# Motorized jar tumbler mixer for the bench

## Who needs it and why
- Our group studies how alloying pellets mix, flow and wear.
- We need a small bench tumbler that turns a glass jar about its long axis, in full view.
- We build it for our own experiments, and repair and change it ourselves.

## What it must do
- Tumble up to 100 g of cobalt pellets, each about 3 × 4 mm.
- Turn at up to about 100 rpm, in either direction. The charge must tumble, not cling to the wall.
- Let the jar tilt by hand, without tools, from at least 15° bottom-down to at least 40° bottom-up.
- Hold any tilt with a full charge. The jar must not reach the bench.
- Let us change jars by hand.

## Limits
- Footprint within 225 × 100 mm at every tilt, leads aside.
- No more than 500 g without the charge.
- Stands safely on a bench 5° out of level, with the jar full, empty or removed.
- Pressing down on the jar's end with 5 N must neither tip nor damage it.

## What it must fit
- Our stock jars: glass, 125 ml, 54 mm across, 94 mm long, 110 g, with a GPI 38-400 neck.
- Our bench supplies: 0 to 12 V, limited to 1 A. A jammed jar on this supply must do no damage.

## Environment
- Dry lab bench at room temperature.
- Metal dust must stay in the jar.

## Volume and cost
- About 10 a year.
- This is a cheap product. Use common stock parts and avoid outlay that ten units can't repay.

# The design

## What the charge asks of the drive

The jar's inner radius is 24.5 mm. Pellets cling once the wall's acceleration reaches g: √(9.81/0.0245) = 20 rad/s, or 191 rpm with the jar level. At 100 rpm they fall back.

Lifting the whole charge at the wall takes at most 0.1 kg × 9.81 × 0.0245 m = 0.024 N m. Torque is therefore no problem. The overhang, the tilt and a jam are.

## Holding a jar that must tilt both ways

| Layout | At the brief's limits | Verdict |
|---|---|---|
| Jar on driven rollers | With rollers 30° to either side, the jar slides at 40° unless friction exceeds tan 40° × cos 30° = 0.73, so it needs end stops | Loses |
| Driven cap plus a bearing at the jar's bottom | Relieves the shaft, but an arm blocks the jar's way out | Loses |
| Jar hung by its cap from the motor shaft | Bends the shaft with 0.21 kg × 9.81 × 0.082 m = 0.17 N m | Chosen |

On a 6 mm steel shaft, 0.17 N m gives about 8 MPa. The shaft itself needs no outside bearing.

I choose a 37 mm spur gearmotor: 12 V, 102:1, 100 rpm, rated 0.8 N m. A smaller one would also turn the jar. This one has the 6 mm shaft, and its 200 g hangs behind the hinge as a counterweight. Its shaft is 7 mm off centre. I turn that side down, so the jar sits 23 mm above the pivot instead of 37 mm.

## A hinge that holds by friction

Moments about the pivot with the motor level and the charge at the jar's far end:

- jar: 1.08 N × 79 mm = 0.085 N m
- charge: 0.98 N × 100 mm = 0.098 N m
- cap: 0.003 N m
- motor: −1.96 N × 26 mm = −0.051 N m

That leaves 0.135 N m. Tilting the jar down carries the motor forward over the pivot, which brings the worst case to about 0.16 N m at the lower stop. At the upper stop the need is smaller.

A fork on the motor mount straddles a 6 mm knuckle on the post, and an M4 screw draws them together. With a plain screw, 350 N would compress the plastic by only about 0.02 mm, and that much creep would free the joint. Three disc springs in series give it travel. One turn past first touch is 0.7 mm: 0.2 mm closes the fork and 0.5 mm squeezes the springs to about 350 N. I allow 70 N for bending the cheeks. With two faces, friction of 0.25 and a mean radius of 3.5 mm, the hinge holds 2 × 0.25 × 280 N × 3.5 mm = 0.49 N m. After 0.25 mm of creep and wear it still holds about 0.19 N m.

A tooth in the fork runs in a notch of the knuckle. The notch spans 147° and the tooth 80°, which leaves 67° of travel: 19° jar-down and 48° jar-up.

## Pivot height and a foot that reaches under the jar

At 19° down, the jar's heel drops 41.3 mm below the pivot. A pivot 50 mm up leaves 8.7 mm. Play in the pivot can add about 2°, which brings the heel to 5 mm, level with the top of the foot. The foot is therefore open there, and the heel dips between two prongs.

A round base at the 100 mm limit, centred under the pivot, would carry the resting load. Under the 5 N press at the lower stop it tips: 5 N × 78 mm = 0.39 N m against 4.7 N × 16 mm = 0.08 N m. Ballast to hold it would be about 0.6 kg, over the mass limit. Moved forward far enough to stand the press, the base would tip back with the jar off. So the prongs run forward to pads 120 mm ahead, under the jar's end, and a single tail runs back to a pad at 66 mm. Two more pads carry the post.

The least stable case is an empty jar at the upper stop. The centre of mass then lies about 9 mm behind the pivot and 70 mm up, 15 mm inside the pads' edge. It tips at about 12°.

## Driving the cap without breaking it

The supply's limit holds a steady jam to about 2.5 N m × 1 A / 5.5 A, just under 0.5 N m. The stalled motor then turns only about 2 W into heat.

The hub has a D bore, and an M3 screw presses on the shaft's flat through a trapped square nut. The screw's tip reaches 1.14 mm off centre, and friction of 0.2 on the flat, 2.5 mm from the axis, adds 0.5 mm of lever. A jam therefore levers on the screw with 0.5 N m / 1.64 mm = 300 N. Over 21 mm² of nut face that is 14 MPa, under a third of PETG's yield of about 45 MPa. Tightening alone leaves about 0.15 N m / (0.2 × 3 mm) = 250 N there, so creep is to be tested. The motor's full 2.5 N m would bring about 70 MPa if the screw took it all, and would damage the hub even with the bore's flat taking a share, so the current limit must stay set.

A silicone liner seals the jar. Squeezed by 0.25 mm, it presses the rim with an estimated 140 N. The rim then stays seated up to 140 N × 16.3 mm / 2 = 1.1 N m of bending. A full jar asks for 0.13 N m, so its thread shouldn't work loose in either direction.

## Pieces for ten units a year

No tool pays for itself at ten a year, so the three special plastic pieces are printed. PETG suits a part around a warm gearbox better than PLA, which softens earlier.

| Piece | Material | Process | What that asks of the shape |
|---|---|---|---|
| Stand | PETG | Filament printing, foot down | No supports; pivot hole drilled |
| Mount | PETG | Filament printing, face down | Layers along the fork; bridged screw seats; pivot hole drilled |
| Cap | PETG | Filament printing, hub down | Sloping roof over the nut slot; supports under the cone only |
| Cap liner | Silicone, 40 Shore A | Laser cut from 1.5 mm sheet | Plain disc |
| Gearmotor, jar, label, springs, screws, nuts, washer, pads, capacitor, leads, plug | As supplied | Bought | Standard interfaces |

## Leads that follow the tilt

Two 2.2 mm leads leave the motor's tags, meet behind it and run as a twisted pair to a keyed XT30 plug. A 100 nF capacitor across the tags damps brush noise. The pair hangs free and flexes over its whole length. At the upper stop the tags clear the tail by 12 mm. The red lead comes closer, to an estimated 5 mm.

## Order of assembly and service

1. Stick the five pads under the stand.
2. Solder the capacitor and leads to the motor.
3. Press the pivot nut into the mount, seat the gearmotor and drive its six M3 × 5 screws. The cap covers four of them later.
4. Lower the fork until its tooth sits on the knuckle. Fit the screw with its springs and washer, and tighten one turn past first touch.
5. Put the square nut and liner in the cap. Push the cap onto the shaft with the hub uphill, so that the nut stays in, and tighten the hub screw to 0.15 N m over its locking patch's drag.
6. Fill the jar and screw it in while holding the cap.

One key resets the hinge's friction. The hub screw frees the cap.

## Check against the brief

| Target | Verdict |
|---|---|
| 100 g charge | Met: 0.024 N m needed, 0.8 N m rated |
| About 100 rpm, either way | Rated 100 rpm; loaded speed to be tested |
| Tumbling, not clinging | Not clinging: met; clings from 191 rpm level, 156 rpm at the upper stop. Tumbling: to be tested, as the charge may slide on smooth glass |
| Tilt 15° down to 40° up | Met: 19° and 48°, by hand with about 0.65 N m / 0.12 m = 5 N |
| Holds a full charge | Met by calculation: 0.49 N m, or 0.19 after creep, against 0.16 N m; friction to be tested |
| Jar clear of the bench | Met: 8.7 mm, or 5 mm with play |
| Jar in full view | Met beyond the cap, but for the 25 × 89 mm label |
| Jar changed by hand | Met, but the cap must be held, as closing the jar takes about 2 N m, which could damage the hub; the coupling below would prevent that |
| 225 × 100 mm | Met: about 202 × 82 mm over all tilts |
| 500 g | Met: about 380 g, estimated |
| 5° bench | Met: about 12° at worst |
| 5 N on the jar's end | Tipping: met; tilted down, the jar's end passes the pads' centres by 8 mm, which is 0.04 N m against at least 0.3 N m from the weight. Damage: to be tested; 13 MPa on the stop, but the hub rocks |
| Stock jar and supply | Met: 0.3 mm of play round the neck, and 0.2 A at 12 V running free; the supply needs a lead that ends in an XT30 socket |
| Jam at 1 A | To be tested: 14 MPa under the nut in a steady jam, but a sudden stop adds the rotor's inertia at 10 200 rpm, and that peak must be worked out first |
| Dust kept in | To be tested |
| Ten a year | Met: no tooling |
| Low cost | Not costed; parts and printing are to be priced before release |

These weak spots stay open:

- The hub depends on the supply's current limit. It needs a coupling that slips before the hub breaks.
- The cap fits with play. It runs slightly off centre, and rocks on the shaft under the 5 N press. Its bore must fit closer.
- The leads have no clip, so a pull reaches the solder tags. The mount must get one.
- The gearbox bushes carry the overhung jar, and their wear is untested. Their life is to be worked out from that load.

design.py (build123d, millimetres) builds the pieces and their assembly, and ends with product, the parts list, where each made piece names the folder of its shop programs.

FILE: design.py
"""Bench jar tumbler: a 37 mm gearmotor, hinged to a three-toed stand, turns a glass jar by its cap."""

import math
import random

from build123d import *


# Axes
pivot_height = 50
tilt = 17  # the jar points down by this angle
tilt_down, tilt_up = 19, 48  # the hinge's stops, from level
motor_rise = 30  # pivot to the motor's axis
shaft_offset = 7  # the shaft lies this far below the motor's axis

# Stand
foot_t, foot_round = 4.5, 3
toe_r = 6
prong_x, prong_y, tail_x, crotch_x = -120, 35, 66, -20.5
foot_outside = [(-82, 38.7), (-45, 32.2), (-8, 21), (17, 12.4), (43, 7.5)]
foot_inside = [(-81, 25.9), (-54, 19.6), (-32, 12), (-23, 6)]
foot_hole_d, foot_hole_x, dimple_depth = 2.5, 17, 1.5
pad_d, pad_t, pad_recess, pad_play, waist_x, waist_y = 8, 2, 1.5, 0.6, -14, 16.5
post_root, post_top, post_t, post_round = 26, 13.5, 6, 2.5
rib_t, rib_span, rib_height, rib_round = 3, 21, 37.5, 1.2
root_blend = 2
knuckle_r = 7
seat_r, pivot_hole_d = 4.8, 4.2
bed_chamfer, lead_in, hole_chamfer = 0.4, 0.5, 0.3
lift = pad_t - pad_recess
pivot_z = pivot_height - lift
pads = [(prong_x, prong_y), (prong_x, -prong_y), (waist_x, waist_y), (waist_x, -waist_y), (tail_x, 0)]

# Mount
mount_d, mount_t, mount_face, mount_edge = 44, 12, 4, 1.2
pocket_play, boss_play = 0.8, 0.3
m3_hole_d, counterbore_d, counterbore_depth = 3.4, 6, 1.9
print_layer = 0.1
fork_w = 12
fork_play, slot_reach, slot_round = 0.2, 9, 0.3
tooth_arc, tooth_w, seat_play = 80, 5, 0.2
nut_boss_d, nut_boss_t, nut_pocket_depth, nut_press = 10, 1, 1.8, 0.1
nut_seat = fork_w / 2 + nut_boss_t - nut_pocket_depth

# Screws and nuts
m3, m4 = 3, 4
m3_button, m4_button = (5.7, 1.65, 2), (7.6, 2.2, 2.5)  # head across, head high, key
nut_flats, nut_t = 7, 3.2
hub_nut_w, hub_nut_t = 5.5, 1.8  # DIN 562 M3
washer_d, washer_bore, washer_t = 12, 4.3, 1.6  # DIN 7349 M4
disc_d, disc_bore, disc_t, disc_free, disc_squeeze, disc_count = 12, 4.2, 0.6, 1, 0.17, 3
motor_screw_l, hub_screw_l, pivot_screw_l = 5, 6, 20
disc_fitted = disc_free - disc_squeeze

# Gearmotor, outside: the standard face of the 37 mm class
gearbox_d, gearbox_l = 37, 24
bolt_circle, bolt_count, bolt_depth = 31, 6, 3.4
boss_d, boss_l = 12, 6
shaft_d, shaft_l, shaft_flat, flat_l = 6, 15, 5.5, 12
can_d, can_l = 35, 32.5
ring_t, ring_l, ring_tab_angle, ring_tab_w = 0.4, 29, 210, 4.5
notch_angle, notch_w, notch_depth = 10, 4, 1.5
tag_r, tag_w, tag_t, tag_l = 13, 2.8, 0.4, 5
tag_eye_d = 1.2

# Gearbox, inside
gear_module, pressure_angle, gear_shift, backlash = 0.5, 20, 0.3, 0.06
stages = [(10, 25), (10, 30), (12, 28), (12, 28), (12, 30)]  # pinion and wheel: 102 to 1
wheel_w, layer, wheel_gap, end_float, running_play = 2.6, 3.2, 0.5, 0.1, 0.04
sleeve_t, flange_t, front_plate_t, rear_plate_t = 0.7, 1, 4, 2.5
pin_d, pin_seat, pin_boss_d, last_pin_angle = 2, 2, 3.5, 151.5
spacer_d, spacer_circle, spacer_angles = 3.4, 30.5, (60, 120, 240, 300)
unit_screw_d, unit_screw_head, front_screw_l, can_screw_l = 2, 3.8, 8, 4
can_screw_r, can_screw_angles = 8.5, (70, 250)
front_bush_d, small_bush_d, tail_d, journal_d = 8, 5, 4, 3

# Motor, inside
can_wall, can_face_t, can_boss_d, can_boss_l = 0.8, 1, 7, 2
magnet_bore, magnet_l, magnet_arc, rotor_depth = 24, 18, 130, 13
rotor_shaft_d, rotor_d, rotor_l, rotor_hub_d, rotor_poles = 2, 23, 12, 7, 3
pole_w, shoe_t, shoe_arc = 5.5, 2, 100
coil_t, coil_from, coil_to, coil_wire = 2.8, 3.6, 7.6, 0.25
commutator_d, commutator_l, commutator_gap = 6, 7, 0.5
bar_t, bar_l, riser_r, riser_w = 0.5, 6.5, 5, 1.4
end_cap_t, end_boss_d, end_boss_l = 2.5, 10, 2
brush_w, brush_l, leaf_t = 2.5, 2.6, 0.3

# Cap
cap_d, cap_l, cap_cone, cap_round = 41, 12, 3.5, 1
cap_depth = 9.3
hub_d, hub_l, hub_gap = 16, 9.5, 0.5
push_play, hole_shrink = 0.2, 0.2  # the least play of a push fit, and the most that an upright hole prints small
thread_play, blunt_arc, blunt_depth = 0.3, 120, 1.5
hub_screw_z = 5.5
nut_ledge, nut_stop, spot_depth = 0.4, 0.2, 0.3
liner_d, liner_t, liner_squeeze, liner_play = 37, 1.5, 0.25, 0.8

# Jar, with a GPI 38-400 neck
jar_d, jar_l, heel_r, shoulder_r, shoulder_drop, neck_blend = 54, 94, 5, 8, 2, 1
jar_wall, jar_floor = 2.5, 3.5
neck_d, neck_l, thread_d, thread_pitch = 35, 15, 37.4, 25.4 / 6
thread_root, thread_crest, thread_start, thread_turns = 2.4, 0.8, 2.2, 1.1
bead_d, bead_z, bead_w = 36.6, 10.5, 2.4
label_w, label_l, label_t, label_z, label_angle = 25, 89, 0.15, 41, -50
pellet_d, pellet_l = 3, 4
bed_depth, heap_depth, heap_slope, bed_angle, bed_spread = 6, 19, 24, 20, 75

# Leads
capacitor_d, capacitor_t, capacitor_wire, capacitor_y = 5, 2.5, 0.5, 9
lead_d, lead_lay = 2.2, 17
red_bow = (8, -2, 12.5)  # from the middle of the motor's back
lead_way = [(62, 0, 99), (80, 0, 96), (95, 0, 92), (122, 0, 80), (154, 0, 61), (180, -3, 32), (203, -6, 7), (218, -6, 2.6)]
plug_l, plug_w, plug_t, plug_pitch, plug_pin_d, plug_cup_l = 14, 10.2, 5.2, 5, 2, 3  # XT30

# Places along the motor's axis, from the gearbox face rearward
plate_d = gearbox_d - 2 * sleeve_t
rear_plate_z = gearbox_l - rear_plate_t
wheel_z = [rear_plate_z - wheel_gap - k * layer for k in range(len(stages))]  # each wheel's rear face
cluster_l = 2 * layer - end_float
can_end = gearbox_l + can_l
can_bore = can_d - 2 * can_wall
end_cap_z = can_end - end_cap_t
pinion_z = wheel_z[0] + (layer - wheel_w) / 2
rotor_z = gearbox_l + rotor_depth
commutator_z = end_cap_z - end_float - commutator_l
brush_z = end_cap_z - commutator_l / 2
tag_end = can_end + tag_l

# Places along the cap, from the hub's end toward the jar
cap_length = hub_l + cap_cone + cap_l
cap_floor = cap_length - cap_depth
cap_bore = neck_d + 2 * thread_play
mouth_z = cap_floor + liner_t - liner_squeeze
flat_r = shaft_flat - shaft_d / 2
hub_play = push_play + hole_shrink  # of the shaft in its bore and the nut in its slot: 0.2 to 0.3 as printed
bore_flat_r = flat_r + hub_play / 2
hub_nut_r = bore_flat_r + hub_play + hub_nut_t  # the face that the nut bears on
slot_roof = hub_screw_z + (hub_nut_w + print_layer) / 2  # in whole layers

ON = (Align.CENTER, Align.CENTER, Align.MIN)
UNDER = (Align.CENTER, Align.CENTER, Align.MAX)


def polar(r, angle):
    return Vector(r, 0).rotate(Axis.Z, angle)


def bearing(a, b):
    """The direction from a to b, in degrees."""
    return math.degrees(math.atan2(b.Y - a.Y, b.X - a.X))


# The cluster gears sit in turn on two pins, between the rotor and the output shaft.
centres = [gear_module * sum(stage) / 2 for stage in stages]
output_at = Vector(shaft_offset, 0)
pin_b = output_at + polar(centres[-1], last_pin_angle)
pin_spread = math.acos((centres[0] ** 2 + pin_b.length ** 2 - centres[1] ** 2) / (2 * centres[0] * pin_b.length))
pin_a = polar(centres[0], bearing(Vector(), pin_b) + math.degrees(pin_spread))
gear_at = [Vector(), pin_a, pin_b, pin_a, pin_b, output_at]
bolts = [polar(bolt_circle / 2, (k + 0.5) * 360 / bolt_count) for k in range(bolt_count)]
spacers = [polar(spacer_circle / 2, a) for a in spacer_angles]
can_screws = [polar(can_screw_r, a) for a in can_screw_angles]


def gear_turns():
    """How far each gear is turned, so that its teeth stand in the next wheel's gaps."""
    turns = [0]
    for k in reversed(range(len(stages))):
        (pinion, wheel), line = stages[k], bearing(gear_at[k], gear_at[k + 1])
        turns.insert(0, (line + 180 / pinion - (turns[0] - line - 180) * wheel / pinion) % (360 / pinion))
    return turns


def gear_outline(teeth, shift):
    """An involute spur gear, with a tooth on +x."""
    alpha, pitch_r = math.radians(pressure_angle), gear_module * teeth / 2
    base, root, tip = pitch_r * math.cos(alpha), pitch_r + gear_module * (shift - 1.25), pitch_r + gear_module * (shift + 1)
    at_base = (math.pi / 2 + 2 * shift * math.tan(alpha) - backlash / gear_module / 2) / teeth + math.tan(alpha) - alpha

    def flank(r, side, tooth):
        roll = math.acos(min(base / r, 1))
        return polar(r, tooth * 360 / teeth + side * math.degrees(at_base - math.tan(roll) + roll))

    radii = (max(base, root), (max(base, root) + tip) / 2, tip)
    with BuildSketch() as outline:
        with BuildLine():
            for k in range(teeth):
                for side in (-1, 1):
                    ThreePointArc(*[flank(r, side, k) for r in radii])
                    if root < base:
                        Line(flank(root, side, k), flank(base, side, k))
                Line(flank(tip, -1, k), flank(tip, 1, k))
                Line(flank(root, 1, k), flank(root, -1, k + 1))
        make_face()
    return outline.sketch


def arc_band(inner, outer, arc):
    """A part of a ring, centred on +x."""
    with BuildSketch() as band:
        with BuildLine():
            for r in (inner, outer):
                CenterArc((0, 0), r, -arc / 2, arc)
            for a in (-arc / 2, arc / 2):
                Line(polar(inner, a), polar(outer, a))
        make_face()
    return band.sketch


def neck_thread(play):
    """The GPI 38-400 thread from z = 0; with play, one turn of the groove that takes it."""
    inner, outer = neck_d / 2 - 0.3, thread_d / 2 + play
    slope = (thread_root - thread_crest) / (thread_d - neck_d)
    half = [thread_crest / 2 + (thread_d / 2 - r) * slope + play for r in (inner, outer)]
    with BuildPart(mode=Mode.PRIVATE) as turn:
        with BuildSketch(Plane.XZ):
            Polygon((inner, -half[0]), (outer, -half[1]), (outer, half[1]), (inner, half[0]), align=None)
        with BuildLine():
            Helix(thread_pitch, thread_pitch * (1 if play else thread_turns), neck_d / 2)
        sweep(is_frenet=True)
    return turn.part


def make_stand():
    with BuildPart() as stand:
        # Foot: two prongs and a tail
        with BuildSketch():
            with BuildLine():
                outside = Spline((prong_x, prong_y + toe_r), *foot_outside, (tail_x, toe_r), tangents=((1, 0), (1, 0)))
                inside = Spline((prong_x, prong_y - toe_r), *foot_inside, (crotch_x, 0), tangents=((1, 0), (0, -1)))
                ThreePointArc(outside @ 0, (prong_x - toe_r, prong_y), inside @ 0)
                mirror(about=Plane.XZ)
                ThreePointArc((tail_x, toe_r), (tail_x + toe_r, 0), (tail_x, -toe_r))
            make_face()
        extrude(amount=foot_t)
        fillet(stand.edges().group_by(Axis.Z)[-1], foot_round)
        chamfer(stand.edges().group_by(Axis.Z)[0], bed_chamfer)
        # Post
        with BuildPart() as post:
            with BuildSketch(Plane.XZ):
                Polygon((-post_root / 2, foot_t), (post_root / 2, foot_t), (post_top / 2, pivot_z), (-post_top / 2, pivot_z), align=None)
            extrude(amount=post_t / 2, both=True)
            fillet([e for e in post.edges() if e.length > post_root + 1], post_round)
        # Knuckle, whose faces the fork grips. The fork's tooth runs in its notch, and the notch's ends are the tilt's stops
        with BuildPart() as knuckle:
            with Locations(Plane.XZ * Pos(0, pivot_z)):
                Cylinder(knuckle_r, post_t)
            chamfer(knuckle.edges().filter_by(GeomType.CIRCLE), lead_in)
            notch = arc_band(seat_r, knuckle_r + 1, tilt_down + tooth_arc + tilt_up)
            with BuildSketch(Plane.XZ):
                with Locations((0, pivot_z)):
                    add(notch, rotation=90 + (tilt_down - tilt_up) / 2)
            extrude(amount=post_t, both=True, mode=Mode.SUBTRACT)
            chamfer([e for e in knuckle.edges().filter_by(GeomType.CIRCLE) if abs(e.radius - seat_r) < 0.01], lead_in)
        # Side ribs
        with BuildPart() as ribs:
            with BuildSketch(Plane.YZ):
                with Locations((0, foot_t)):
                    Polygon((-rib_span / 2, 0), (rib_span / 2, 0), (post_t / 2 - 0.2, rib_height - foot_t), (0.2 - post_t / 2, rib_height - foot_t), align=None)
            extrude(amount=rib_t / 2, both=True)
            fillet(ribs.edges().sort_by(SortBy.LENGTH)[-4:], rib_round)
        top = stand.faces().filter_by(Plane.XY).filter_by_position(Axis.Z, foot_t - 0.1, foot_t + 0.1)[0]
        fillet(top.inner_wires()[0].edges(), root_blend)
        with Locations(Plane.XZ * Pos(0, pivot_z)):
            Hole(pivot_hole_d / 2)
        chamfer(stand.edges(Select.LAST).filter_by(GeomType.CIRCLE), hole_chamfer)
        with Locations((foot_hole_x, 0, foot_t)):
            Hole(foot_hole_d / 2)
        with Locations((tail_x, 0, foot_t)):
            Hole(foot_hole_d / 2, dimple_depth)
        # Recesses for the pads: three at the tips, and two that carry the post
        with Locations(*pads):
            Cone(pad_d / 2 + lead_in, (pad_d + pad_play) / 2, pad_recess, align=ON, mode=Mode.SUBTRACT)
    return stand.part


def make_mount():
    pivot, pocket_r, boss_r = (motor_rise, mount_t / 2), (gearbox_d + pocket_play) / 2, (boss_d + boss_play) / 2
    with BuildPart() as mount:
        Cylinder(mount_d / 2, mount_t, align=ON)
        chamfer(mount.edges().sort_by(Axis.Z)[0], mount_edge)  # this edge lies on the printer's bed, so it isn't round
        fillet(mount.edges().sort_by(Axis.Z)[-1], mount_edge)
        # Fork, flush with the face
        with BuildSketch(Plane.XZ):
            with Locations(pivot):
                Circle(knuckle_r)
                Rectangle(motor_rise - pocket_r - 1, mount_t, align=(Align.MAX, Align.CENTER))
            split(bisect_by=Plane.ZX)
        extrude(amount=fork_w / 2, both=True)
        with BuildSketch(Plane.XY.offset(mount_t / 2)):
            with Locations((motor_rise - slot_reach, 0)):
                RectangleRounded(mount_d, post_t + fork_play, slot_round, align=(Align.MIN, Align.CENTER))
        extrude(amount=mount_t, both=True, mode=Mode.SUBTRACT)
        chamfer([e for e in mount.edges().filter_by(GeomType.CIRCLE) if abs(e.radius - knuckle_r) < 0.01], lead_in)
        # Tooth: its hollow tip seats on the knuckle and its flanks meet the stops; a slit on each side lets the cheeks close
        tooth = arc_band(seat_r + seat_play, motor_rise - pocket_r, tooth_arc)
        with BuildSketch(Plane.XZ):
            with Locations(pivot):
                add(tooth, rotation=180)
                Rectangle(2 * slot_reach, mount_t, mode=Mode.INTERSECT)
        extrude(amount=tooth_w / 2, both=True)
        # Boss and pocket into which the pivot's nut is pressed
        with Locations(Plane.XZ.offset(fork_w / 2) * Pos(pivot)):
            Cone(nut_boss_d / 2 + nut_boss_t - hole_chamfer, nut_boss_d / 2, nut_boss_t, align=ON)
        with BuildSketch(Plane.XZ.offset(nut_seat)):
            with Locations(pivot):
                RegularPolygon((nut_flats - nut_press) / 2, 6, major_radius=False, rotation=30)
        extrude(amount=nut_pocket_depth, mode=Mode.SUBTRACT)
        chamfer(mount.faces().filter_by(Plane.XZ).sort_by(Axis.Y)[0].inner_wires()[0].edges(), hole_chamfer)
        with Locations(Plane.XZ.offset(-fork_w / 2) * Pos(pivot) * Rot(180, 0, 0)):
            CounterSinkHole(pivot_hole_d / 2, pivot_hole_d / 2 + hole_chamfer, counter_sink_angle=90)
        # Seat for the face of a 37 mm gearmotor: pocket, hole for the off-centre boss, six M3 on a 31 circle
        with Locations((0, 0, mount_t)):
            Hole(pocket_r, mount_t - mount_face)
        chamfer(mount.edges(Select.LAST).filter_by(GeomType.CIRCLE).sort_by(Axis.Z)[-1], lead_in)
        with Locations((shaft_offset, 0, mount_face)):
            CounterSinkHole(boss_r, boss_r + lead_in, counter_sink_angle=90)
        with Locations(*[Pos(at) * Rot(180, 0, 0) for at in bolts]):
            CounterBoreHole(m3_hole_d / 2, counterbore_d / 2, counterbore_depth)
        # Each screw's seat is bridged in two layers, first along the hole and then across it
        with BuildSketch(Plane.XY.offset(counterbore_depth)):
            with Locations(*bolts):
                Circle(counterbore_d / 2)
                Rectangle(counterbore_d, m3_hole_d, mode=Mode.INTERSECT)
        extrude(amount=print_layer, mode=Mode.SUBTRACT)
        with Locations(*[Pos(at.X, at.Y, counterbore_depth) for at in bolts]):
            Box(m3_hole_d, m3_hole_d, 2 * print_layer, align=ON, mode=Mode.SUBTRACT)
    return mount.part


def make_cap():
    bore_r, bore_depth, liner_r = (shaft_d + hub_play) / 2, shaft_l - hub_gap, (liner_d + liner_play) / 2
    slot_w, roof_reach = hub_nut_w + hub_play, hub_nut_r - nut_stop
    with BuildPart() as cap:
        with BuildSketch(Plane.XZ) as section:
            Polygon((0, 0), (hub_d / 2, 0), (hub_d / 2, hub_l), (cap_d / 2, hub_l + cap_cone), (cap_d / 2, cap_length),
                    (cap_bore / 2, cap_length), (cap_bore / 2, cap_floor), (0, cap_floor), align=None)
            chamfer(section.vertices().group_by(Axis.Y)[-1], bed_chamfer)
            chamfer(section.vertices().group_by(Axis.Y)[0].sort_by(Axis.X)[-1], bed_chamfer)
            fillet(section.vertices().filter_by_position(Axis.Y, hub_l, hub_l + cap_cone), cap_round)
            # Undercut that keeps the liner in when the jar is off
            with Locations((0, cap_floor)):
                Polygon((0, 0), (liner_r, 0), (liner_r, liner_t), (0, liner_t + liner_r), align=None, mode=Mode.SUBTRACT)
        revolve(axis=Axis.Z)
        # GPI 38-400 thread, with a quarter turn to spare; its outer flank draws the jar onto the liner
        with Locations(*[Pos(0, 0, mouth_z + thread_start - thread_play + (k - 0.25) * thread_pitch) * Rot(0, 0, -90) for k in range(3)]):
            add(neck_thread(thread_play), mode=Mode.SUBTRACT)
        # Blunt start: the ridge is cut away where it would run out to a feather edge at the rim, which leaves one whole turn
        feather = arc_band(neck_d / 2, liner_r, blunt_arc)
        with BuildSketch(Plane.XY.offset(cap_length)):
            add(feather, rotation=blunt_arc / 2)
        extrude(amount=-blunt_depth, mode=Mode.SUBTRACT)
        # Slot for the square nut, under the hub's whole wall; the nut bottoms in line with the screw's hole
        with BuildSketch() as slot:
            with Locations((-hub_nut_r, 0)):
                Rectangle(hub_nut_t + hub_play, slot_w, align=(Align.MIN, Align.CENTER))
                Rectangle(hub_nut_r, hub_nut_w - 2 * nut_ledge, align=(Align.MIN, Align.CENTER))
        extrude(amount=slot_roof, mode=Mode.SUBTRACT)
        with BuildSketch():
            offset(slot.sketch, amount=hole_chamfer, kind=Kind.INTERSECTION)
        extrude(amount=hole_chamfer, taper=45, mode=Mode.SUBTRACT)
        # Blind D bore for a 6 mm shaft with a 5.5 flat
        Cylinder(bore_r, bore_depth - flat_l + lead_in, align=ON, mode=Mode.SUBTRACT)
        Cone(bore_r + lead_in, bore_r, lead_in, align=ON, mode=Mode.SUBTRACT)
        with BuildSketch():
            Circle(bore_r)
            split(bisect_by=Plane.YZ.offset(-bore_flat_r))
        extrude(amount=bore_depth, mode=Mode.SUBTRACT)
        # The slot's roof rises at 45 degrees from the rim that stops the nut: it needs no support, and leads the shaft onto the flat
        with BuildSketch(Plane.XZ):
            with Locations((0, slot_roof)):
                Polygon((-roof_reach, 0), (0, 0), (0, roof_reach), align=None)
        extrude(amount=slot_w / 2 - nut_stop, both=True, mode=Mode.SUBTRACT)
        # Hole for the hub screw
        with BuildSketch(Plane.YZ):
            with Locations((0, hub_screw_z)):
                Circle(m3_hole_d / 2)
        extrude(amount=-hub_d, mode=Mode.SUBTRACT)
        # Spot face that keeps the screw's head clear when its tip has taken up the bore's play
        with Locations(Plane.YZ.offset(spot_depth - hub_d / 2) * Pos(0, hub_screw_z)):
            Cylinder(counterbore_d / 2, spot_depth, align=UNDER, mode=Mode.SUBTRACT)
    return cap.part


def make_cap_liner():
    with BuildPart() as liner:
        with BuildSketch():
            Circle(liner_d / 2)
        extrude(amount=liner_t)
    return liner.part


def make_jar():
    """The mouth is at z = 0."""
    neck_r, jar_r, bore_r = neck_d / 2, jar_d / 2, neck_d / 2 - jar_wall
    with BuildPart() as jar:
        with BuildSketch(Plane.XZ) as section:
            with BuildLine():
                Line((bore_r, 0), (neck_r, 0))
                Line((neck_r, 0), (neck_r, bead_z - bead_w / 2))
                ThreePointArc((neck_r, bead_z - bead_w / 2), (bead_d / 2, bead_z), (neck_r, bead_z + bead_w / 2))
                Line((neck_r, bead_z + bead_w / 2), (neck_r, neck_l))
                FilletPolyline((neck_r, neck_l), (jar_r, neck_l + shoulder_drop), (jar_r, jar_l / 2), radius=shoulder_r)
                FilletPolyline((jar_r, jar_l / 2), (jar_r, jar_l), (0, jar_l), radius=heel_r)
                Line((0, jar_l), (0, jar_l - jar_floor))
                FilletPolyline((0, jar_l - jar_floor), (jar_r - jar_wall, jar_l - jar_floor), (jar_r - jar_wall, jar_l / 2), radius=heel_r - jar_wall)
                FilletPolyline((jar_r - jar_wall, jar_l / 2), (jar_r - jar_wall, neck_l + shoulder_drop + jar_wall), (bore_r, neck_l + jar_wall), radius=shoulder_r - jar_wall)
                Line((bore_r, neck_l + jar_wall), (bore_r, 0))
            make_face()
            fillet([v for v in section.vertices() if 0 < v.X < neck_r + 0.1 and neck_l - 0.1 < v.Y < jar_l / 2], neck_blend)
        revolve(axis=Axis.Z)
        with Locations((0, 0, thread_start)):
            add(neck_thread(0))
    return jar.part


def make_label():
    with BuildPart() as label:
        extrude(arc_band(jar_d / 2, jar_d / 2 + label_t, math.degrees(label_l / (jar_d / 2))), amount=label_w)
    return label.part


def make_pellet():
    with BuildPart() as pellet:
        Cylinder(pellet_d / 2, pellet_l, rotation=(90, 0, 0))
    return pellet.part


def pellet_places():
    """The charge lies in layers on the jar's wall, heaped at the low end and carried a little up the rising side."""
    dice, cell, places = random.Random(1), math.hypot(pellet_d, pellet_l), []
    wall_r, low_end, row_pitch = jar_d / 2 - jar_wall, jar_l - jar_floor - cell / 2 - 0.8, cell * math.sin(math.radians(60))
    r = math.sqrt(wall_r ** 2 - cell ** 2 / 4) - pellet_d / 2
    while r > wall_r - heap_depth:
        step = 2 * math.degrees(math.atan(cell / 2 / (r - pellet_d / 2)))
        for row in range(round((low_end - neck_l - shoulder_r) / row_pitch)):
            along, shift = row * row_pitch, (row + round(r)) % 2 / 2
            depth = max(bed_depth, heap_depth - along * math.tan(math.radians(heap_slope)))
            for angle in [(k + shift) * step for k in range(-6, 6)]:
                if abs(angle) < bed_spread and wall_r - r * math.cos(math.radians(angle)) < depth + dice.uniform(-1, 1):
                    places.append(Rot(0, 0, bed_angle + angle) * Pos(r, 0, low_end - along) * Rot(dice.uniform(0, 180), 0, 0))
        r = math.sqrt((r - pellet_d / 2) ** 2 - cell ** 2 / 4) - pellet_d / 2
    return places


# The gearmotor is bought as one closed unit. Its parts lie along z, from the gearbox face rearward.


def tube(outside, bore, length):
    with BuildPart() as part:
        with BuildSketch():
            Circle(outside / 2)
            Circle(bore / 2, mode=Mode.SUBTRACT)
        extrude(amount=length)
    return part.part


def make_gearbox_sleeve():
    return tube(gearbox_d, plate_d, gearbox_l - flange_t)


def make_front_bush():
    return tube(front_bush_d, shaft_d + running_play, boss_l + front_plate_t)


def make_tail_bush():
    return tube(small_bush_d, journal_d + running_play, rear_plate_t)


def make_rotor_bush():
    return tube(small_bush_d, rotor_shaft_d + running_play, can_boss_l + can_face_t)


def make_gear_pin():
    with BuildPart() as pin:
        Cylinder(pin_d / 2, rear_plate_z - front_plate_t + 2 * pin_seat, align=ON)
    return pin.part


def make_gearbox_front_plate():
    with BuildPart() as plate:
        Cylinder(gearbox_d / 2, flange_t, align=ON)
        Cylinder(plate_d / 2, front_plate_t, align=ON)
        with Locations(output_at):
            Cylinder(boss_d / 2, boss_l, align=UNDER)
        chamfer(plate.edges().sort_by(Axis.Z)[0], 0.3)
        for pin, last_wheel in ((pin_a, wheel_z[2]), (pin_b, wheel_z[3])):
            with Locations(pin):
                Cylinder(pin_boss_d / 2, last_wheel - cluster_l - end_float, align=ON)
            with Locations(Pos(pin) * Pos(0, 0, front_plate_t - pin_seat)):
                Cylinder(pin_d / 2, gearbox_l, align=ON, mode=Mode.SUBTRACT)
        with Locations(output_at):
            Hole(front_bush_d / 2)
        with Locations(*bolts):
            Cylinder(m3 / 2, bolt_depth, align=ON, mode=Mode.SUBTRACT)
        with Locations(*[Pos(at) * Rot(180, 0, 0) for at in spacers]):
            CounterSinkHole(unit_screw_d / 2 + 0.1, unit_screw_head / 2, counter_sink_angle=90)
    return plate.part


def make_gearbox_rear_plate():
    """Its inner face is at z = 0."""
    with BuildPart() as plate:
        Cylinder(plate_d / 2, rear_plate_t, align=ON)
        for pin, first_wheel in ((pin_a, wheel_z[0]), (pin_b, wheel_z[1])):
            with Locations(pin):
                Cylinder(pin_boss_d / 2, rear_plate_z - first_wheel - end_float, align=UNDER)
            with Locations(Pos(pin) * Pos(0, 0, pin_seat)):
                Cylinder(pin_d / 2, gearbox_l, align=UNDER, mode=Mode.SUBTRACT)
        Hole(can_boss_d / 2)
        with Locations(output_at):
            Hole(small_bush_d / 2)
        with Locations(*spacers):
            Hole(unit_screw_d / 2)
        with Locations(*[Pos(at) * Rot(180, 0, 0) for at in can_screws]):
            CounterSinkHole(unit_screw_d / 2 + 0.1, unit_screw_head / 2, counter_sink_angle=90)
    return plate.part


def make_gearbox_spacer():
    length = rear_plate_z - front_plate_t
    with BuildPart() as spacer:
        Cylinder(spacer_d / 2, length, align=ON)
        Cylinder(unit_screw_d / 2, length + rear_plate_t, align=ON)
        Cylinder(unit_screw_d / 2, front_screw_l - front_plate_t + 1, align=ON, mode=Mode.SUBTRACT)
    return spacer.part


def make_unit_screw(length):
    with BuildPart() as screw:
        Cone(unit_screw_head / 2, unit_screw_d / 2, (unit_screw_head - unit_screw_d) / 2, align=ON)
        Cylinder(unit_screw_d / 2, length, align=ON)
    return screw.part


def make_cluster_gear(stage):
    """That stage's wheel, with the next stage's pinion ahead of it."""
    with BuildPart() as gear:
        extrude(gear_outline(stages[stage][1], -gear_shift), amount=wheel_w, dir=(0, 0, -1))
        extrude(gear_outline(stages[stage + 1][0], gear_shift), amount=cluster_l, dir=(0, 0, -1))
        Hole((pin_d + running_play) / 2)
    return gear.part


def make_motor_pinion():
    with BuildPart() as pinion:
        extrude(gear_outline(stages[0][0], gear_shift), amount=layer, dir=(0, 0, -1))
        Hole(rotor_shaft_d / 2)
    return pinion.part


def make_output_gear():
    with BuildPart() as gear:
        extrude(gear_outline(stages[-1][1], -gear_shift), amount=wheel_w, dir=(0, 0, -1))
        Cylinder(front_bush_d / 2, wheel_z[-1] - front_plate_t - end_float, align=UNDER)
        with BuildSketch():
            Circle(shaft_d / 2)
            split(bisect_by=Plane.YZ.offset(-flat_r))
        extrude(amount=-gearbox_l, mode=Mode.SUBTRACT)
    return gear.part


def make_output_shaft():
    tip = -boss_l - shaft_l
    with BuildPart() as shaft:
        with Locations((0, 0, tip)):
            Cylinder(shaft_d / 2, wheel_z[-1] - tip, align=ON)
        chamfer(shaft.edges().sort_by(Axis.Z)[0], 0.4)
        Cylinder(tail_d / 2, rear_plate_z - end_float, align=ON)
        Cylinder(journal_d / 2, gearbox_l - 0.5, align=ON)
        # Flats for the hub and for the output gear
        for start in (tip, front_plate_t + end_float):
            with Locations((-flat_r, 0, start)):
                Box(shaft_d, shaft_d, flat_l, align=(Align.MAX, Align.CENTER, Align.MIN), mode=Mode.SUBTRACT)
    return shaft.part


def make_motor_can():
    """Its face is at z = 0."""
    with BuildPart() as can:
        Cylinder(can_d / 2, can_l, align=ON)
        fillet(can.edges().sort_by(Axis.Z)[0], can_wall)
        Cylinder(can_boss_d / 2, can_boss_l, align=UNDER)
        with Locations((0, 0, can_l)):
            Hole(can_bore / 2, can_l - can_face_t)
            Hole(small_bush_d / 2)
            # Notches that key the end cap
            Box(2 * can_d, notch_w, 2 * notch_depth, rotation=(0, 0, notch_angle), mode=Mode.SUBTRACT)
        with Locations(*can_screws):
            Hole(unit_screw_d / 2)
    return can.part


def make_flux_ring():
    """Two tabs run on to the can's rim."""
    with BuildPart() as ring:
        Cylinder(can_d / 2 + ring_t, can_l, align=ON)
        Hole(can_d / 2)
        gap = arc_band(can_bore / 2, gearbox_d / 2, 180 - math.degrees(ring_tab_w / (can_d / 2)))
        with BuildSketch(Plane.XY.offset(ring_l)):
            with PolarLocations(0, 2, ring_tab_angle - 90):
                add(gap)
        extrude(amount=can_l, mode=Mode.SUBTRACT)
    return ring.part


def make_motor_magnet():
    with BuildPart() as magnet:
        extrude(arc_band(magnet_bore / 2, can_bore / 2, magnet_arc), amount=magnet_l / 2, both=True)
    return magnet.part


def make_rotor_shaft():
    """With a thrust collar behind the front bush."""
    front = pinion_z - layer
    with BuildPart() as shaft:
        with Locations((0, 0, front)):
            Cylinder(rotor_shaft_d / 2, can_end + end_boss_l - 1 - front, align=ON)
        with Locations((0, 0, gearbox_l + can_face_t + end_float)):
            Cylinder(tail_d / 2, 2, align=ON)
    return shaft.part


def make_rotor_core():
    shoe = arc_band(rotor_d / 2 - shoe_t, rotor_d / 2, shoe_arc)
    with BuildPart() as core:
        with BuildSketch():
            Circle(rotor_hub_d / 2)
            with PolarLocations(0, rotor_poles):
                Rectangle((rotor_d - shoe_t) / 2, pole_w, align=(Align.MIN, Align.CENTER))
                add(shoe)
            Circle(rotor_shaft_d / 2, mode=Mode.SUBTRACT)
        extrude(amount=rotor_l / 2, both=True)
    return core.part


def make_rotor_coil():
    """Enamelled wire on an insulated pole. Its two ends go to the risers of the bars on either side."""
    top, riser_z = rotor_l / 2 + coil_t, commutator_z - rotor_z
    with BuildPart() as coil:
        with BuildSketch(Plane.YZ.offset(coil_from)):
            RectangleRounded(pole_w + 2 * coil_t, rotor_l + 2 * coil_t, coil_t)
            Rectangle(pole_w, rotor_l, mode=Mode.SUBTRACT)
        extrude(amount=coil_to - coil_from)
        for side in (-1, 1):
            start = Vector(riser_r, side * pole_w / 4)
            end = Vector(riser_r - bar_t, -side * riser_w / 4).rotate(Axis.Z, side * 180 / rotor_poles)
            with BuildLine():
                tail = FilletPolyline(start + (0, 0, top - coil_wire), *[at + (0, 0, (top + riser_z) / 2) for at in (start, end)], end + (0, 0, riser_z), radius=coil_wire)
            with BuildSketch(Plane(tail @ 0, z_dir=tail % 0)):
                Circle(coil_wire / 2)
            sweep()
    return coil.part


def make_commutator():
    """The moulded hub, which keeps the bars from the shaft and from each other."""
    return tube(commutator_d - 2 * bar_t, rotor_shaft_d, commutator_l)


def make_commutator_bar():
    """One of three, with the riser to which two coil ends are welded."""
    band = arc_band(commutator_d / 2 - bar_t, commutator_d / 2, 360 / rotor_poles - math.degrees(commutator_gap / (commutator_d / 2)))
    with BuildPart() as bar:
        extrude(band, amount=bar_l, dir=(0, 0, 1))
        with Locations((riser_r, 0, 0)):
            Box(riser_r - (commutator_d - bar_t) / 2, riser_w, bar_t, align=(Align.MAX, Align.CENTER, Align.MIN))
    return bar.part


def make_motor_end_cap():
    """Its inner face is at z = 0."""
    with BuildPart() as cap:
        Cylinder(end_boss_d / 2, end_cap_t + end_boss_l, align=ON)
        fillet(cap.edges().sort_by(Axis.Z)[-1], 1)
        Cylinder(can_bore / 2, end_cap_t, align=ON)
        Cylinder(small_bush_d / 2, can_boss_l + can_face_t, align=ON, mode=Mode.SUBTRACT)
        Cylinder(rotor_shaft_d / 2 + 0.3, end_cap_t + end_boss_l - 0.7, align=ON, mode=Mode.SUBTRACT)
        with PolarLocations(tag_r, 2):
            Box(tag_t, tag_w, end_cap_t, align=ON, mode=Mode.SUBTRACT)
    return cap.part


def make_motor_terminal():
    """A straight solder tag with an eye, and the leaf spring that carries its brush."""
    reach = commutator_d / 2 + brush_l
    with BuildPart() as terminal:
        with BuildSketch(Plane.XY.offset(brush_z)):
            with BuildLine():
                FilletPolyline((tag_r, 0), (tag_r, reach + leaf_t / 2), (-brush_w / 2, reach + leaf_t / 2), radius=3)
                offset(amount=leaf_t / 2)
            make_face()
        extrude(amount=brush_w / 2, both=True)
        with Locations((tag_r, 0, brush_z - brush_w / 2)):
            Box(tag_t, tag_w, tag_end - brush_z + brush_w / 2, align=ON)
        with Locations(Plane.YZ * Pos(0, tag_end - tag_w / 2, tag_r)):
            Hole(tag_eye_d / 2)
    return terminal.part


def make_carbon_brush():
    with BuildPart() as brush:
        Box(brush_w, commutator_d / 2 + brush_l, brush_w, align=(Align.CENTER, Align.MIN, Align.CENTER))
        Cylinder(commutator_d / 2, brush_w, mode=Mode.SUBTRACT)
    return brush.part


def make_capacitor():
    """A ceramic disc behind the end cap, with a leg to each tag."""
    reach = tag_r - (tag_t + capacitor_wire) / 2
    with BuildPart() as capacitor:
        with Locations((0, capacitor_y, -0.4)):
            Cylinder(capacitor_d / 2, capacitor_t, align=ON)
        fillet(capacitor.edges().filter_by(GeomType.CIRCLE), 1)
        for side in (-1, 1):
            with BuildLine():
                leg = FilletPolyline((side * reach, -tag_w), (side * reach, tag_w + 1), (side * capacitor_d, capacitor_y), (side, capacitor_y), radius=1.5)
            with BuildSketch(Plane(leg @ 0, z_dir=leg % 0)):
                Circle(capacitor_wire / 2)
            sweep()
    return capacitor.part


def make_plug():
    """An XT30 plug, keyed by its bevelled side, with its solder cups toward -x."""
    with BuildPart() as plug:
        with BuildSketch(Plane.YZ) as face:
            Rectangle(plug_w, plug_t)
            chamfer(face.vertices().group_by(Axis.X)[0], 1.4)
        extrude(amount=plug_l)
        offset(amount=-0.6, openings=plug.faces().sort_by(Axis.X)[-1], kind=Kind.INTERSECTION)
        with Locations(*[Plane.YZ * Pos(side * plug_pitch / 2, 0, -plug_cup_l) for side in (-1, 1)]):
            Cylinder(plug_pin_d / 2, plug_cup_l + plug_l - 1, align=ON)
    return plug.part


def make_button_screw(d, length, head):
    across, high, key = head
    with BuildPart() as screw:
        with BuildSketch(Plane.XZ):
            with BuildLine():
                Polyline((across * 0.2, high), (0, high), (0, -length), (d * 0.38, -length), (d / 2, d * 0.12 - length), (d / 2, 0), (across / 2, 0), (across / 2, high * 0.15))
                RadiusArc((across / 2, high * 0.15), (across * 0.2, high), -across * 0.6)
            make_face()
        revolve(axis=Axis.Z)
        with BuildSketch(Plane.XY.offset(high)):
            RegularPolygon(key / 2, 6, major_radius=False)
        extrude(amount=-high * 0.65, mode=Mode.SUBTRACT)
    return screw.part


def make_pivot_nut():
    with BuildPart() as nut:
        Cylinder(nut_flats * 0.58, nut_t, align=ON)
        chamfer(nut.edges().filter_by(GeomType.CIRCLE), lead_in)
        with BuildSketch():
            RegularPolygon(nut_flats / 2, 6, major_radius=False)
        extrude(amount=nut_t, mode=Mode.INTERSECT)
        Hole(m4 / 2)
    return nut.part


def make_hub_nut():
    with BuildPart() as nut:
        Box(hub_nut_w, hub_nut_w, hub_nut_t, align=UNDER)
        Hole(m3 / 2)
    return nut.part


def make_pivot_spring():
    """A disc spring as fitted, with its rim on z = 0."""
    with BuildPart() as spring:
        with BuildSketch(Plane.XZ):
            Polygon((disc_d / 2, 0), (disc_d / 2, disc_t), (disc_bore / 2, disc_fitted), (disc_bore / 2, disc_fitted - disc_t), align=None)
        revolve(axis=Axis.Z)
    return spring.part


def make_pivot_washer():
    return tube(washer_d, washer_bore, washer_t)


def make_foot_pad():
    with BuildPart() as pad:
        Cone(pad_d / 2 - 0.65, pad_d / 2, pad_t, align=UNDER)
    return pad.part


# Frames: z runs rearward along the motor in the first two, forward along the jar in the next two, and along the pivot in the last two.
on_mount = Pos(0, 0, pivot_height) * Rot(0, 90 - tilt, 0) * Pos(-motor_rise, 0, -mount_t / 2)
on_motor = on_mount * Pos(0, 0, mount_face)
on_cap = on_motor * Pos(shaft_offset, 0, -boss_l - hub_gap) * Rot(180, 0, 0)
on_jar = on_cap * Pos(0, 0, mouth_z)
on_pivot = on_mount * Pos(motor_rise, 0, mount_t / 2) * Rot(-90, 0, 0)
on_washer = on_pivot * Pos(0, 0, fork_w / 2 + washer_t)
plug_at = Vector(lead_way[-1]) + (plug_l, 0, 0)


def point(frame, *at):
    return list((frame * Pos(*at)).position)


def way(frame, *along):
    return list((frame * Pos(*along)).position - frame.position)


def lead(side):
    """From a motor tag, along the pair with its left-hand lay, to the plug."""
    line = Spline(*lead_way).edge()
    count = 4 * round(line.length / lead_lay)  # quarter turns; the leads lie side by side at both ends
    through = [["head", point(on_motor, side * tag_r, 0, tag_end), way(on_motor, 0, 0, 1)]]
    if side > 0:
        through.append(["head", point(on_motor * Pos(0, 0, can_end), *red_bow), way(on_motor, -0.9, -0.2, 0.4)])
    for k in range(1, count + 1):
        along = line % (k / count)
        out = along.cross(Vector(0, 1, 0)).normalized().rotate(Axis((0, 0, 0), along), -90 * (k + 1)) * -side
        heading = along - along.cross(out) * (math.pi * lead_d / lead_lay)
        through.append(["stand", list(line @ (k / count) + out * lead_d / 2), list(heading.normalized())])
    return through + [["stand", list(plug_at + (-plug_cup_l, -side * plug_pitch / 2, 0)), [1, 0, 0]]]

if __name__ == "__main__":
    gears = [on_motor * Pos(at) * Rot(0, 0, turn) for at, turn in zip(gear_at, gear_turns())]
    on_rotor, on_shaft, pellets = gears[0], gears[-1], pellet_places()
    pad, motor_screw, pellet = make_foot_pad(), make_button_screw(m3, motor_screw_l, m3_button), make_pellet()
    spacer, spacer_screw, can_screw = make_gearbox_spacer(), make_unit_screw(front_screw_l), make_unit_screw(can_screw_l)
    gear_pin, rotor_bush = make_gear_pin(), make_rotor_bush()
    magnet, coil, brush = make_motor_magnet(), make_rotor_coil(), make_carbon_brush()
    terminal, bar, disc = make_motor_terminal(), make_commutator_bar(), make_pivot_spring()
    assembly = Compound(children=[
        Pos(0, 0, lift) * make_stand(),  # Stand-1
        *[Pos(x, y, pad_t) * pad for x, y in pads],  # Foot pad
        on_mount * make_mount(),  # Mount-1
        on_washer * Pos(0, 0, disc_count * disc_fitted) * make_button_screw(m4, pivot_screw_l, m4_button),  # Pivot screw-1
        *[on_washer * Pos(0, 0, (k + k % 2) * disc_fitted) * Rot(180 * (k % 2), 0, 0) * disc for k in range(disc_count)],  # Pivot spring
        on_pivot * Pos(0, 0, fork_w / 2) * make_pivot_washer(),  # Pivot washer-1
        on_pivot * Pos(0, 0, -nut_seat) * Rot(180, 0, 30) * make_pivot_nut(),  # Pivot nut-1
        *[on_mount * Pos(at.X, at.Y, counterbore_depth) * Rot(180, 0, 0) * motor_screw for at in bolts],  # Motor screw
        on_motor * make_gearbox_front_plate(),  # Gearbox front plate-1
        on_motor * Pos(0, 0, flange_t) * make_gearbox_sleeve(),  # Gearbox sleeve-1
        on_motor * Pos(0, 0, rear_plate_z) * make_gearbox_rear_plate(),  # Gearbox rear plate-1
        *[on_motor * Pos(at.X, at.Y, front_plate_t) * spacer for at in spacers],  # Gearbox spacer
        *[on_motor * Pos(at) * spacer_screw for at in spacers],  # Spacer screw
        *[on_motor * Pos(at.X, at.Y, rear_plate_z) * can_screw for at in can_screws],  # Can screw
        *[on_motor * Pos(at.X, at.Y, front_plate_t - pin_seat) * gear_pin for at in (pin_a, pin_b)],  # Gear pin
        on_shaft * Pos(0, 0, -boss_l) * make_front_bush(),  # Front bush-1
        on_shaft * Pos(0, 0, rear_plate_z) * make_tail_bush(),  # Tail bush-1
        gears[1] * Pos(0, 0, wheel_z[0]) * make_cluster_gear(0),  # First gear-1
        gears[2] * Pos(0, 0, wheel_z[1]) * make_cluster_gear(1),  # Second gear-1
        gears[3] * Pos(0, 0, wheel_z[2]) * make_cluster_gear(2),  # Third gear-1
        gears[4] * Pos(0, 0, wheel_z[3]) * make_cluster_gear(3),  # Fourth gear-1
        on_shaft * Pos(0, 0, wheel_z[-1]) * make_output_gear(),  # Output gear-1
        on_shaft * make_output_shaft(),  # Output shaft-1
        on_motor * Pos(0, 0, gearbox_l) * make_motor_can(),  # Motor can-1
        on_motor * Pos(0, 0, gearbox_l) * make_flux_ring(),  # Flux ring-1
        *[on_motor * Pos(0, 0, rotor_z) * Rot(0, 0, a) * magnet for a in (90, 270)],  # Motor magnet
        *[on_motor * Pos(0, 0, z) * rotor_bush for z in (gearbox_l - can_boss_l, end_cap_z)],  # Rotor bush
        on_motor * Pos(0, 0, end_cap_z) * make_motor_end_cap(),  # Motor end cap-1
        on_motor * terminal,  # Lower terminal-1
        on_motor * Rot(0, 0, 180) * terminal,  # Upper terminal-1
        *[on_motor * Pos(0, 0, brush_z) * Rot(0, 0, a) * brush for a in (0, 180)],  # Carbon brush
        on_rotor * make_rotor_shaft(),  # Rotor shaft-1
        on_rotor * Pos(0, 0, pinion_z) * make_motor_pinion(),  # Motor pinion-1
        on_rotor * Pos(0, 0, rotor_z) * make_rotor_core(),  # Rotor core-1
        *[on_rotor * Pos(0, 0, rotor_z) * Rot(0, 0, k * 360 / rotor_poles) * coil for k in range(rotor_poles)],  # Rotor coil
        on_rotor * Pos(0, 0, commutator_z) * make_commutator(),  # Commutator-1
        *[on_rotor * Pos(0, 0, commutator_z) * Rot(0, 0, (k + 0.5) * 360 / rotor_poles) * bar for k in range(rotor_poles)],  # Commutator bar
        on_motor * Pos(0, 0, can_end + capacitor_wire) * make_capacitor(),  # Capacitor-1
        on_cap * make_cap(),  # Cap-1
        on_cap * Pos(-hub_nut_r, 0, hub_screw_z) * Rot(0, -90, 0) * make_hub_nut(),  # Hub nut-1
        on_cap * Pos(-flat_r - hub_screw_l, 0, hub_screw_z) * Rot(0, -90, 0) * make_button_screw(m3, hub_screw_l, m3_button),  # Hub screw-1
        on_cap * Pos(0, 0, cap_floor) * make_cap_liner(),  # Cap liner-1
        on_jar * make_jar(),  # Jar-1
        on_jar * Pos(0, 0, label_z) * Rot(0, 0, label_angle + math.degrees(label_l / jar_d)) * make_label(),  # Label-1
        *[on_jar * place * pellet for place in pellets],  # Pellet
        Pos(plug_at) * make_plug(),  # Plug-1
    ])

    def copies(name, count):
        return [f"{name}-{k + 1}" for k in range(count)]

    def motor_part(material, finish, **more):
        return {"bought": "37 mm spur gearbox motor 12 V 102:1 100 rpm", "material": material, "finish": finish, **more}

    rearward, forward = way(on_motor, 0, 0, 1), way(on_motor, 0, 0, -1)
    charge = copies("Pellet", len(pellets))
    terminals = ["Lower terminal-1", "Upper terminal-1"]
    case = ["Gearbox front plate-1", "Gearbox sleeve-1", "Gearbox rear plate-1", *copies("Gearbox spacer", len(spacers)), *copies("Spacer screw", len(spacers)), *copies("Can screw", len(can_screws)),
            *copies("Gear pin", 2), "Front bush-1", "Tail bush-1", "Motor can-1", "Flux ring-1", *copies("Motor magnet", 2), *copies("Rotor bush", 2),
            "Motor end cap-1", *terminals, *copies("Carbon brush", 2)]
    rotor = ["Rotor shaft-1", "Motor pinion-1", "Rotor core-1", *copies("Rotor coil", rotor_poles), "Commutator-1", *copies("Commutator bar", rotor_poles)]
    discs = copies("Pivot spring", disc_count)
    output = ["Output shaft-1", "Output gear-1"]
    train = ["Motor pinion-1", "First gear-1", "Second gear-1", "Third gear-1", "Fourth gear-1", "Output gear-1"]
    shafts = ["rotor", "first gear", "second gear", "third gear", "fourth gear", "spin"]

    product = {
        "name": "Bench jar tumbler",
        "yearly": 10,
        "pieces": {
            "Stand": {"folder": "stand", "material": "PETG", "finish": "#ebe8df plastic"},
            "Mount": {"folder": "mount", "material": "PETG", "finish": "#ebe8df plastic"},
            "Cap": {"folder": "cap", "material": "PETG", "finish": "#ebe8df plastic"},
            "Cap liner": {"folder": "cap_liner", "material": "silicone", "finish": "white rubber"},  # solid sheet, 40 Shore A
            "Foot pad": {"bought": "FOOT 8x2"},
            # All eight screws carry a nylon locking patch
            "Pivot screw": {"bought": "ISO7380 M4x20", "finish": "stainless steel"},
            "Pivot spring": {"bought": "disc spring 12 x 4.2 x 0.6, 1.0 high when free, 405 N at 0.2", "material": "spring steel", "finish": "blackened steel"},
            "Pivot washer": {"bought": "thick washer DIN 7349 M4, 12 x 4.3 x 1.6", "material": "mild steel S235", "finish": "zinc steel"},
            "Pivot nut": {"bought": "ISO4032 M4"},
            "Motor screw": {"bought": "ISO7380 M3x5", "finish": "stainless steel"},
            "Hub screw": {"bought": "ISO7380 M3x6", "finish": "stainless steel"},
            "Hub nut": {"bought": "square nut DIN 562 M3", "material": "stainless steel 304", "finish": "stainless steel",
                        "threads": [{"male": False, "d": m3, "pitch": 0.5, "from": [0, 0, 0], "to": [0, 0, -hub_nut_t]}]},
            "Jar": {"bought": "glass jar 125 ml, 54 x 94, GPI 38-400 neck", "material": "glass", "finish": "clear", "grams": 110},
            "Label": {"bought": "self-adhesive paper label 25 x 89", "material": "card", "finish": "#dcdce2 paint", "grams": 0.3, "flexible": True},
            "Pellet": {"bought": "cobalt pellet 3 x 4", "material": "cobalt", "finish": "nickel", "grams": 0.25, "prop": True, "rattles": True},
            "Capacitor": {"bought": "ceramic disc capacitor 100 nF 50 V", "finish": "#b8742c plastic", "grams": 0.3},
            "Plug": {"bought": "XT30 plug, two poles, 15 A", "material": "PA6", "finish": "yellow plastic", "grams": 1.2},
            "Gearbox front plate": motor_part("zinc", "zinc", threads=[{"male": False, "d": m3, "pitch": 0.5, "from": [at.X, at.Y, 0], "to": [at.X, at.Y, bolt_depth]} for at in bolts]),
            "Gearbox sleeve": motor_part("steel DC01", "chrome"),
            "Gearbox rear plate": motor_part("zinc", "zinc"),
            "Gearbox spacer": motor_part("brass C360", "brass"),
            "Spacer screw": motor_part("cold-heading steel C10C", "zinc steel"),
            "Can screw": motor_part("cold-heading steel C10C", "zinc steel"),
            "Gear pin": motor_part("bearing steel 100Cr6", "steel"),
            "Front bush": motor_part("sintered bronze", "bronze"),
            "Tail bush": motor_part("sintered bronze", "bronze"),
            "First gear": motor_part("steel C45", "steel"),
            "Second gear": motor_part("steel C45", "steel"),
            "Third gear": motor_part("steel C45", "steel"),
            "Fourth gear": motor_part("steel C45", "steel"),
            "Output gear": motor_part("steel C45", "steel"),
            "Output shaft": motor_part("steel C45", "steel"),
            "Motor can": motor_part("steel DC01", "zinc steel"),
            "Flux ring": motor_part("galvanised steel DX51D", "#c2c4c3 paint"),
            "Motor magnet": motor_part("ferrite", "dark grey paint", grams=13.5),
            "Rotor bush": motor_part("sintered bronze", "bronze"),
            "Motor end cap": motor_part("PA6-GF30", "#d8d4c4 plastic"),
            "Lower terminal": motor_part("phosphor bronze", "tin"),
            "Upper terminal": motor_part("phosphor bronze", "tin"),
            "Carbon brush": motor_part("graphite", "black paint", grams=0.05),
            "Rotor shaft": motor_part("stainless steel 420", "steel"),
            "Motor pinion": motor_part("brass C360", "brass"),
            "Rotor core": motor_part("electrical steel M400-50A", "steel"),
            "Rotor coil": motor_part("copper", "copper"),
            "Commutator": motor_part("bakelite", "black plastic"),
            "Commutator bar": motor_part("copper", "copper"),
        },
        "bodies": {
            "stand": ["Stand-1", *copies("Foot pad", len(pads)), "Plug-1"],
            "head": ["Mount-1", "Pivot screw-1", *discs, "Pivot washer-1", "Pivot nut-1", *copies("Motor screw", bolt_count), *case, "Capacitor-1", *charge],
            "jar": [*output, "Cap-1", "Hub nut-1", "Hub screw-1", "Cap liner-1", "Jar-1", "Label-1"],
            "rotor": rotor,
            **{shafts[k]: [train[k]] for k in range(1, 5)},
        },
        "joins": [
            *[[name, "Stand-1", "glue"] for name in copies("Foot pad", len(pads))],
            *[["Capacitor-1", name, "solder"] for name in terminals],
            ["Pivot nut-1", "Mount-1", "press"],
            ["Cap liner-1", "Cap-1", "snap"],
            ["Label-1", "Jar-1", "glue"],
        ],
        "joints": [
            # One turn of the pivot screw past first touch closes the slot and squeezes the three disc springs, in series, by 0.5 mm: 355 N.
            # The cheeks take 70 N to close; the rest holds 0.5 to 0.7 N m, at a friction of 0.25 to 0.35.
            {"name": "tilt", "type": "hinge", "on": "stand", "moves": "head", "at": [0, 0, pivot_height], "axis": [0, 1, 0],
             "range": [tilt - tilt_down, tilt + tilt_up], "holds_by": ["Mount-1", "Stand-1"]},
            {"name": "spin", "type": "hinge", "on": "head", "moves": "jar", "at": point(on_shaft, 0, 0, 0), "axis": forward},
            {"name": "rotor", "type": "hinge", "on": "head", "moves": "rotor", "at": point(on_rotor, 0, 0, rotor_z), "axis": forward},
            *[{"name": shafts[k], "type": "hinge", "on": "head", "moves": shafts[k], "at": point(gears[k], 0, 0, wheel_z[k - 1] - layer), "axis": forward} for k in range(1, 5)],
        ],
        # At the lower stop the jar's heel is 8.7 above the bench; at the upper one the red lead is 4.6 above the tail.
        "stops": [{"joint": "tilt", "at": at, "between": ["Mount-1", "Stand-1"]} for at in (tilt - tilt_down, tilt + tilt_up)],
        "couples": [{"follows": shafts[k], "drive": shafts[k + 1], "ratio": -wheel / pinion, "between": [train[k], train[k + 1]]}
                    for k, (pinion, wheel) in reversed(list(enumerate(stages)))],
        # The gearmotor's own ratings; the supply's limit holds a jam to 0.5 N m, and tumbling 100 g takes 0.02.
        "drives": [{"joint": "spin", "by": ["Motor can-1", "Rotor core-1"], "rated": 0.8, "peak": 2.5, "speed": 600, "brake": False}],
        "carries": [{"on": ["Jar-1"], "newtons": 1}],
        "tools": [{"on": "Jar-1", "at": point(on_jar, 0, 0, (neck_l + jar_l) / 2), "payload_kg": 0.1}],
        # One rail: 0 to 12 V from a bench supply, limited to 1 A, whose voltage sets the speed and whose output switch is the stop.
        # Plug, red lead, lower terminal, brush, bar, the three coils in delta, bar, brush, upper terminal, black lead, plug.
        # The capacitor lies across the terminals.
        # The motor takes 0.2 A free and 5.5 A stalled; the 0.5 mm2 leads and the 15 A plug bear both. It has no brake, encoder or fan.
        "cables": [{"d": lead_d, "finish": "#d8204c plastic", "through": lead(1)}, {"d": lead_d, "finish": "black plastic", "through": lead(-1)}],
        "order": [
            {"put": ["Stand-1"]},
            {"put": copies("Foot pad", len(pads)), "from": [0, 0, -1], "travel": 5},
            {"group": "fork", "steps": [{"put": ["Mount-1"]}, {"put": ["Pivot nut-1"], "from": [0, -1, 0], "travel": 20}]},
            {"group": "drive", "steps": [
                {"put": [*case, *rotor, *train[1:-1], *output]},
                {"put": ["Capacitor-1"], "from": [0, 1, 0], "travel": 25},  # the leads are soldered on with it
                {"put": ["@fork"], "from": forward, "travel": 35},
                {"put": copies("Motor screw", bolt_count), "from": forward, "travel": 30},
            ]},
            # The springs and the washer are greased and stacked on the upright screw, where they cling.
            {"group": "pivot", "steps": [
                {"put": ["Pivot screw-1"]},
                *[{"put": [name], "from": [0, -1, 0], "travel": 25} for name in (*reversed(discs), "Pivot washer-1")],
            ]},
            {"put": ["@drive"], "from": way(on_mount, -1, 0, 0), "travel": 25},
            {"put": ["@pivot"], "from": [0, 1, 0], "travel": 30},
            {"group": "cap", "steps": [
                {"put": ["Cap-1"]},
                {"put": ["Hub nut-1"], "from": rearward, "travel": 12},
                {"put": ["Cap liner-1"], "from": forward, "travel": 12},
            ]},
            # The hub points uphill, so the nut stays against its stop until the screw takes it.
            {"put": ["@cap"], "from": forward, "travel": 20},
            {"put": ["Hub screw-1"], "from": way(on_cap, -1, 0, 0), "travel": 20},
            {"group": "filled jar", "steps": [
                {"put": ["Jar-1"]},
                {"put": ["Label-1"], "in_place": "wound"},
                *[{"put": [name], "path": [way(on_jar, -at.X, -at.Y, 0), way(on_jar, 0, 0, -at.Z - pellet_l)]} for name, at in zip(charge, (p.position for p in pellets))],
            ]},
            {"put": ["@filled jar"], "from": forward, "travel": 2.5 * thread_pitch, "lead": thread_pitch, "at": point(on_jar, 0, 0, 0)},
            {"put": ["Plug-1"], "from": [0, 0, 1], "travel": 10},
        ],
        "show": [
            {"move": {"spin": 720}, "seconds": 2, "steady": True},
            {"move": {"tilt": tilt}, "seconds": 1},
            {"move": {"spin": 1440}, "seconds": 2, "steady": True},
            {"move": {"tilt": 0}, "seconds": 1},
        ],
        "spec": {"grams": 380, "volts": 12, "watts": 12, "loads": [{"joint": "tilt", "newton_metres": 0.7}]},
    }
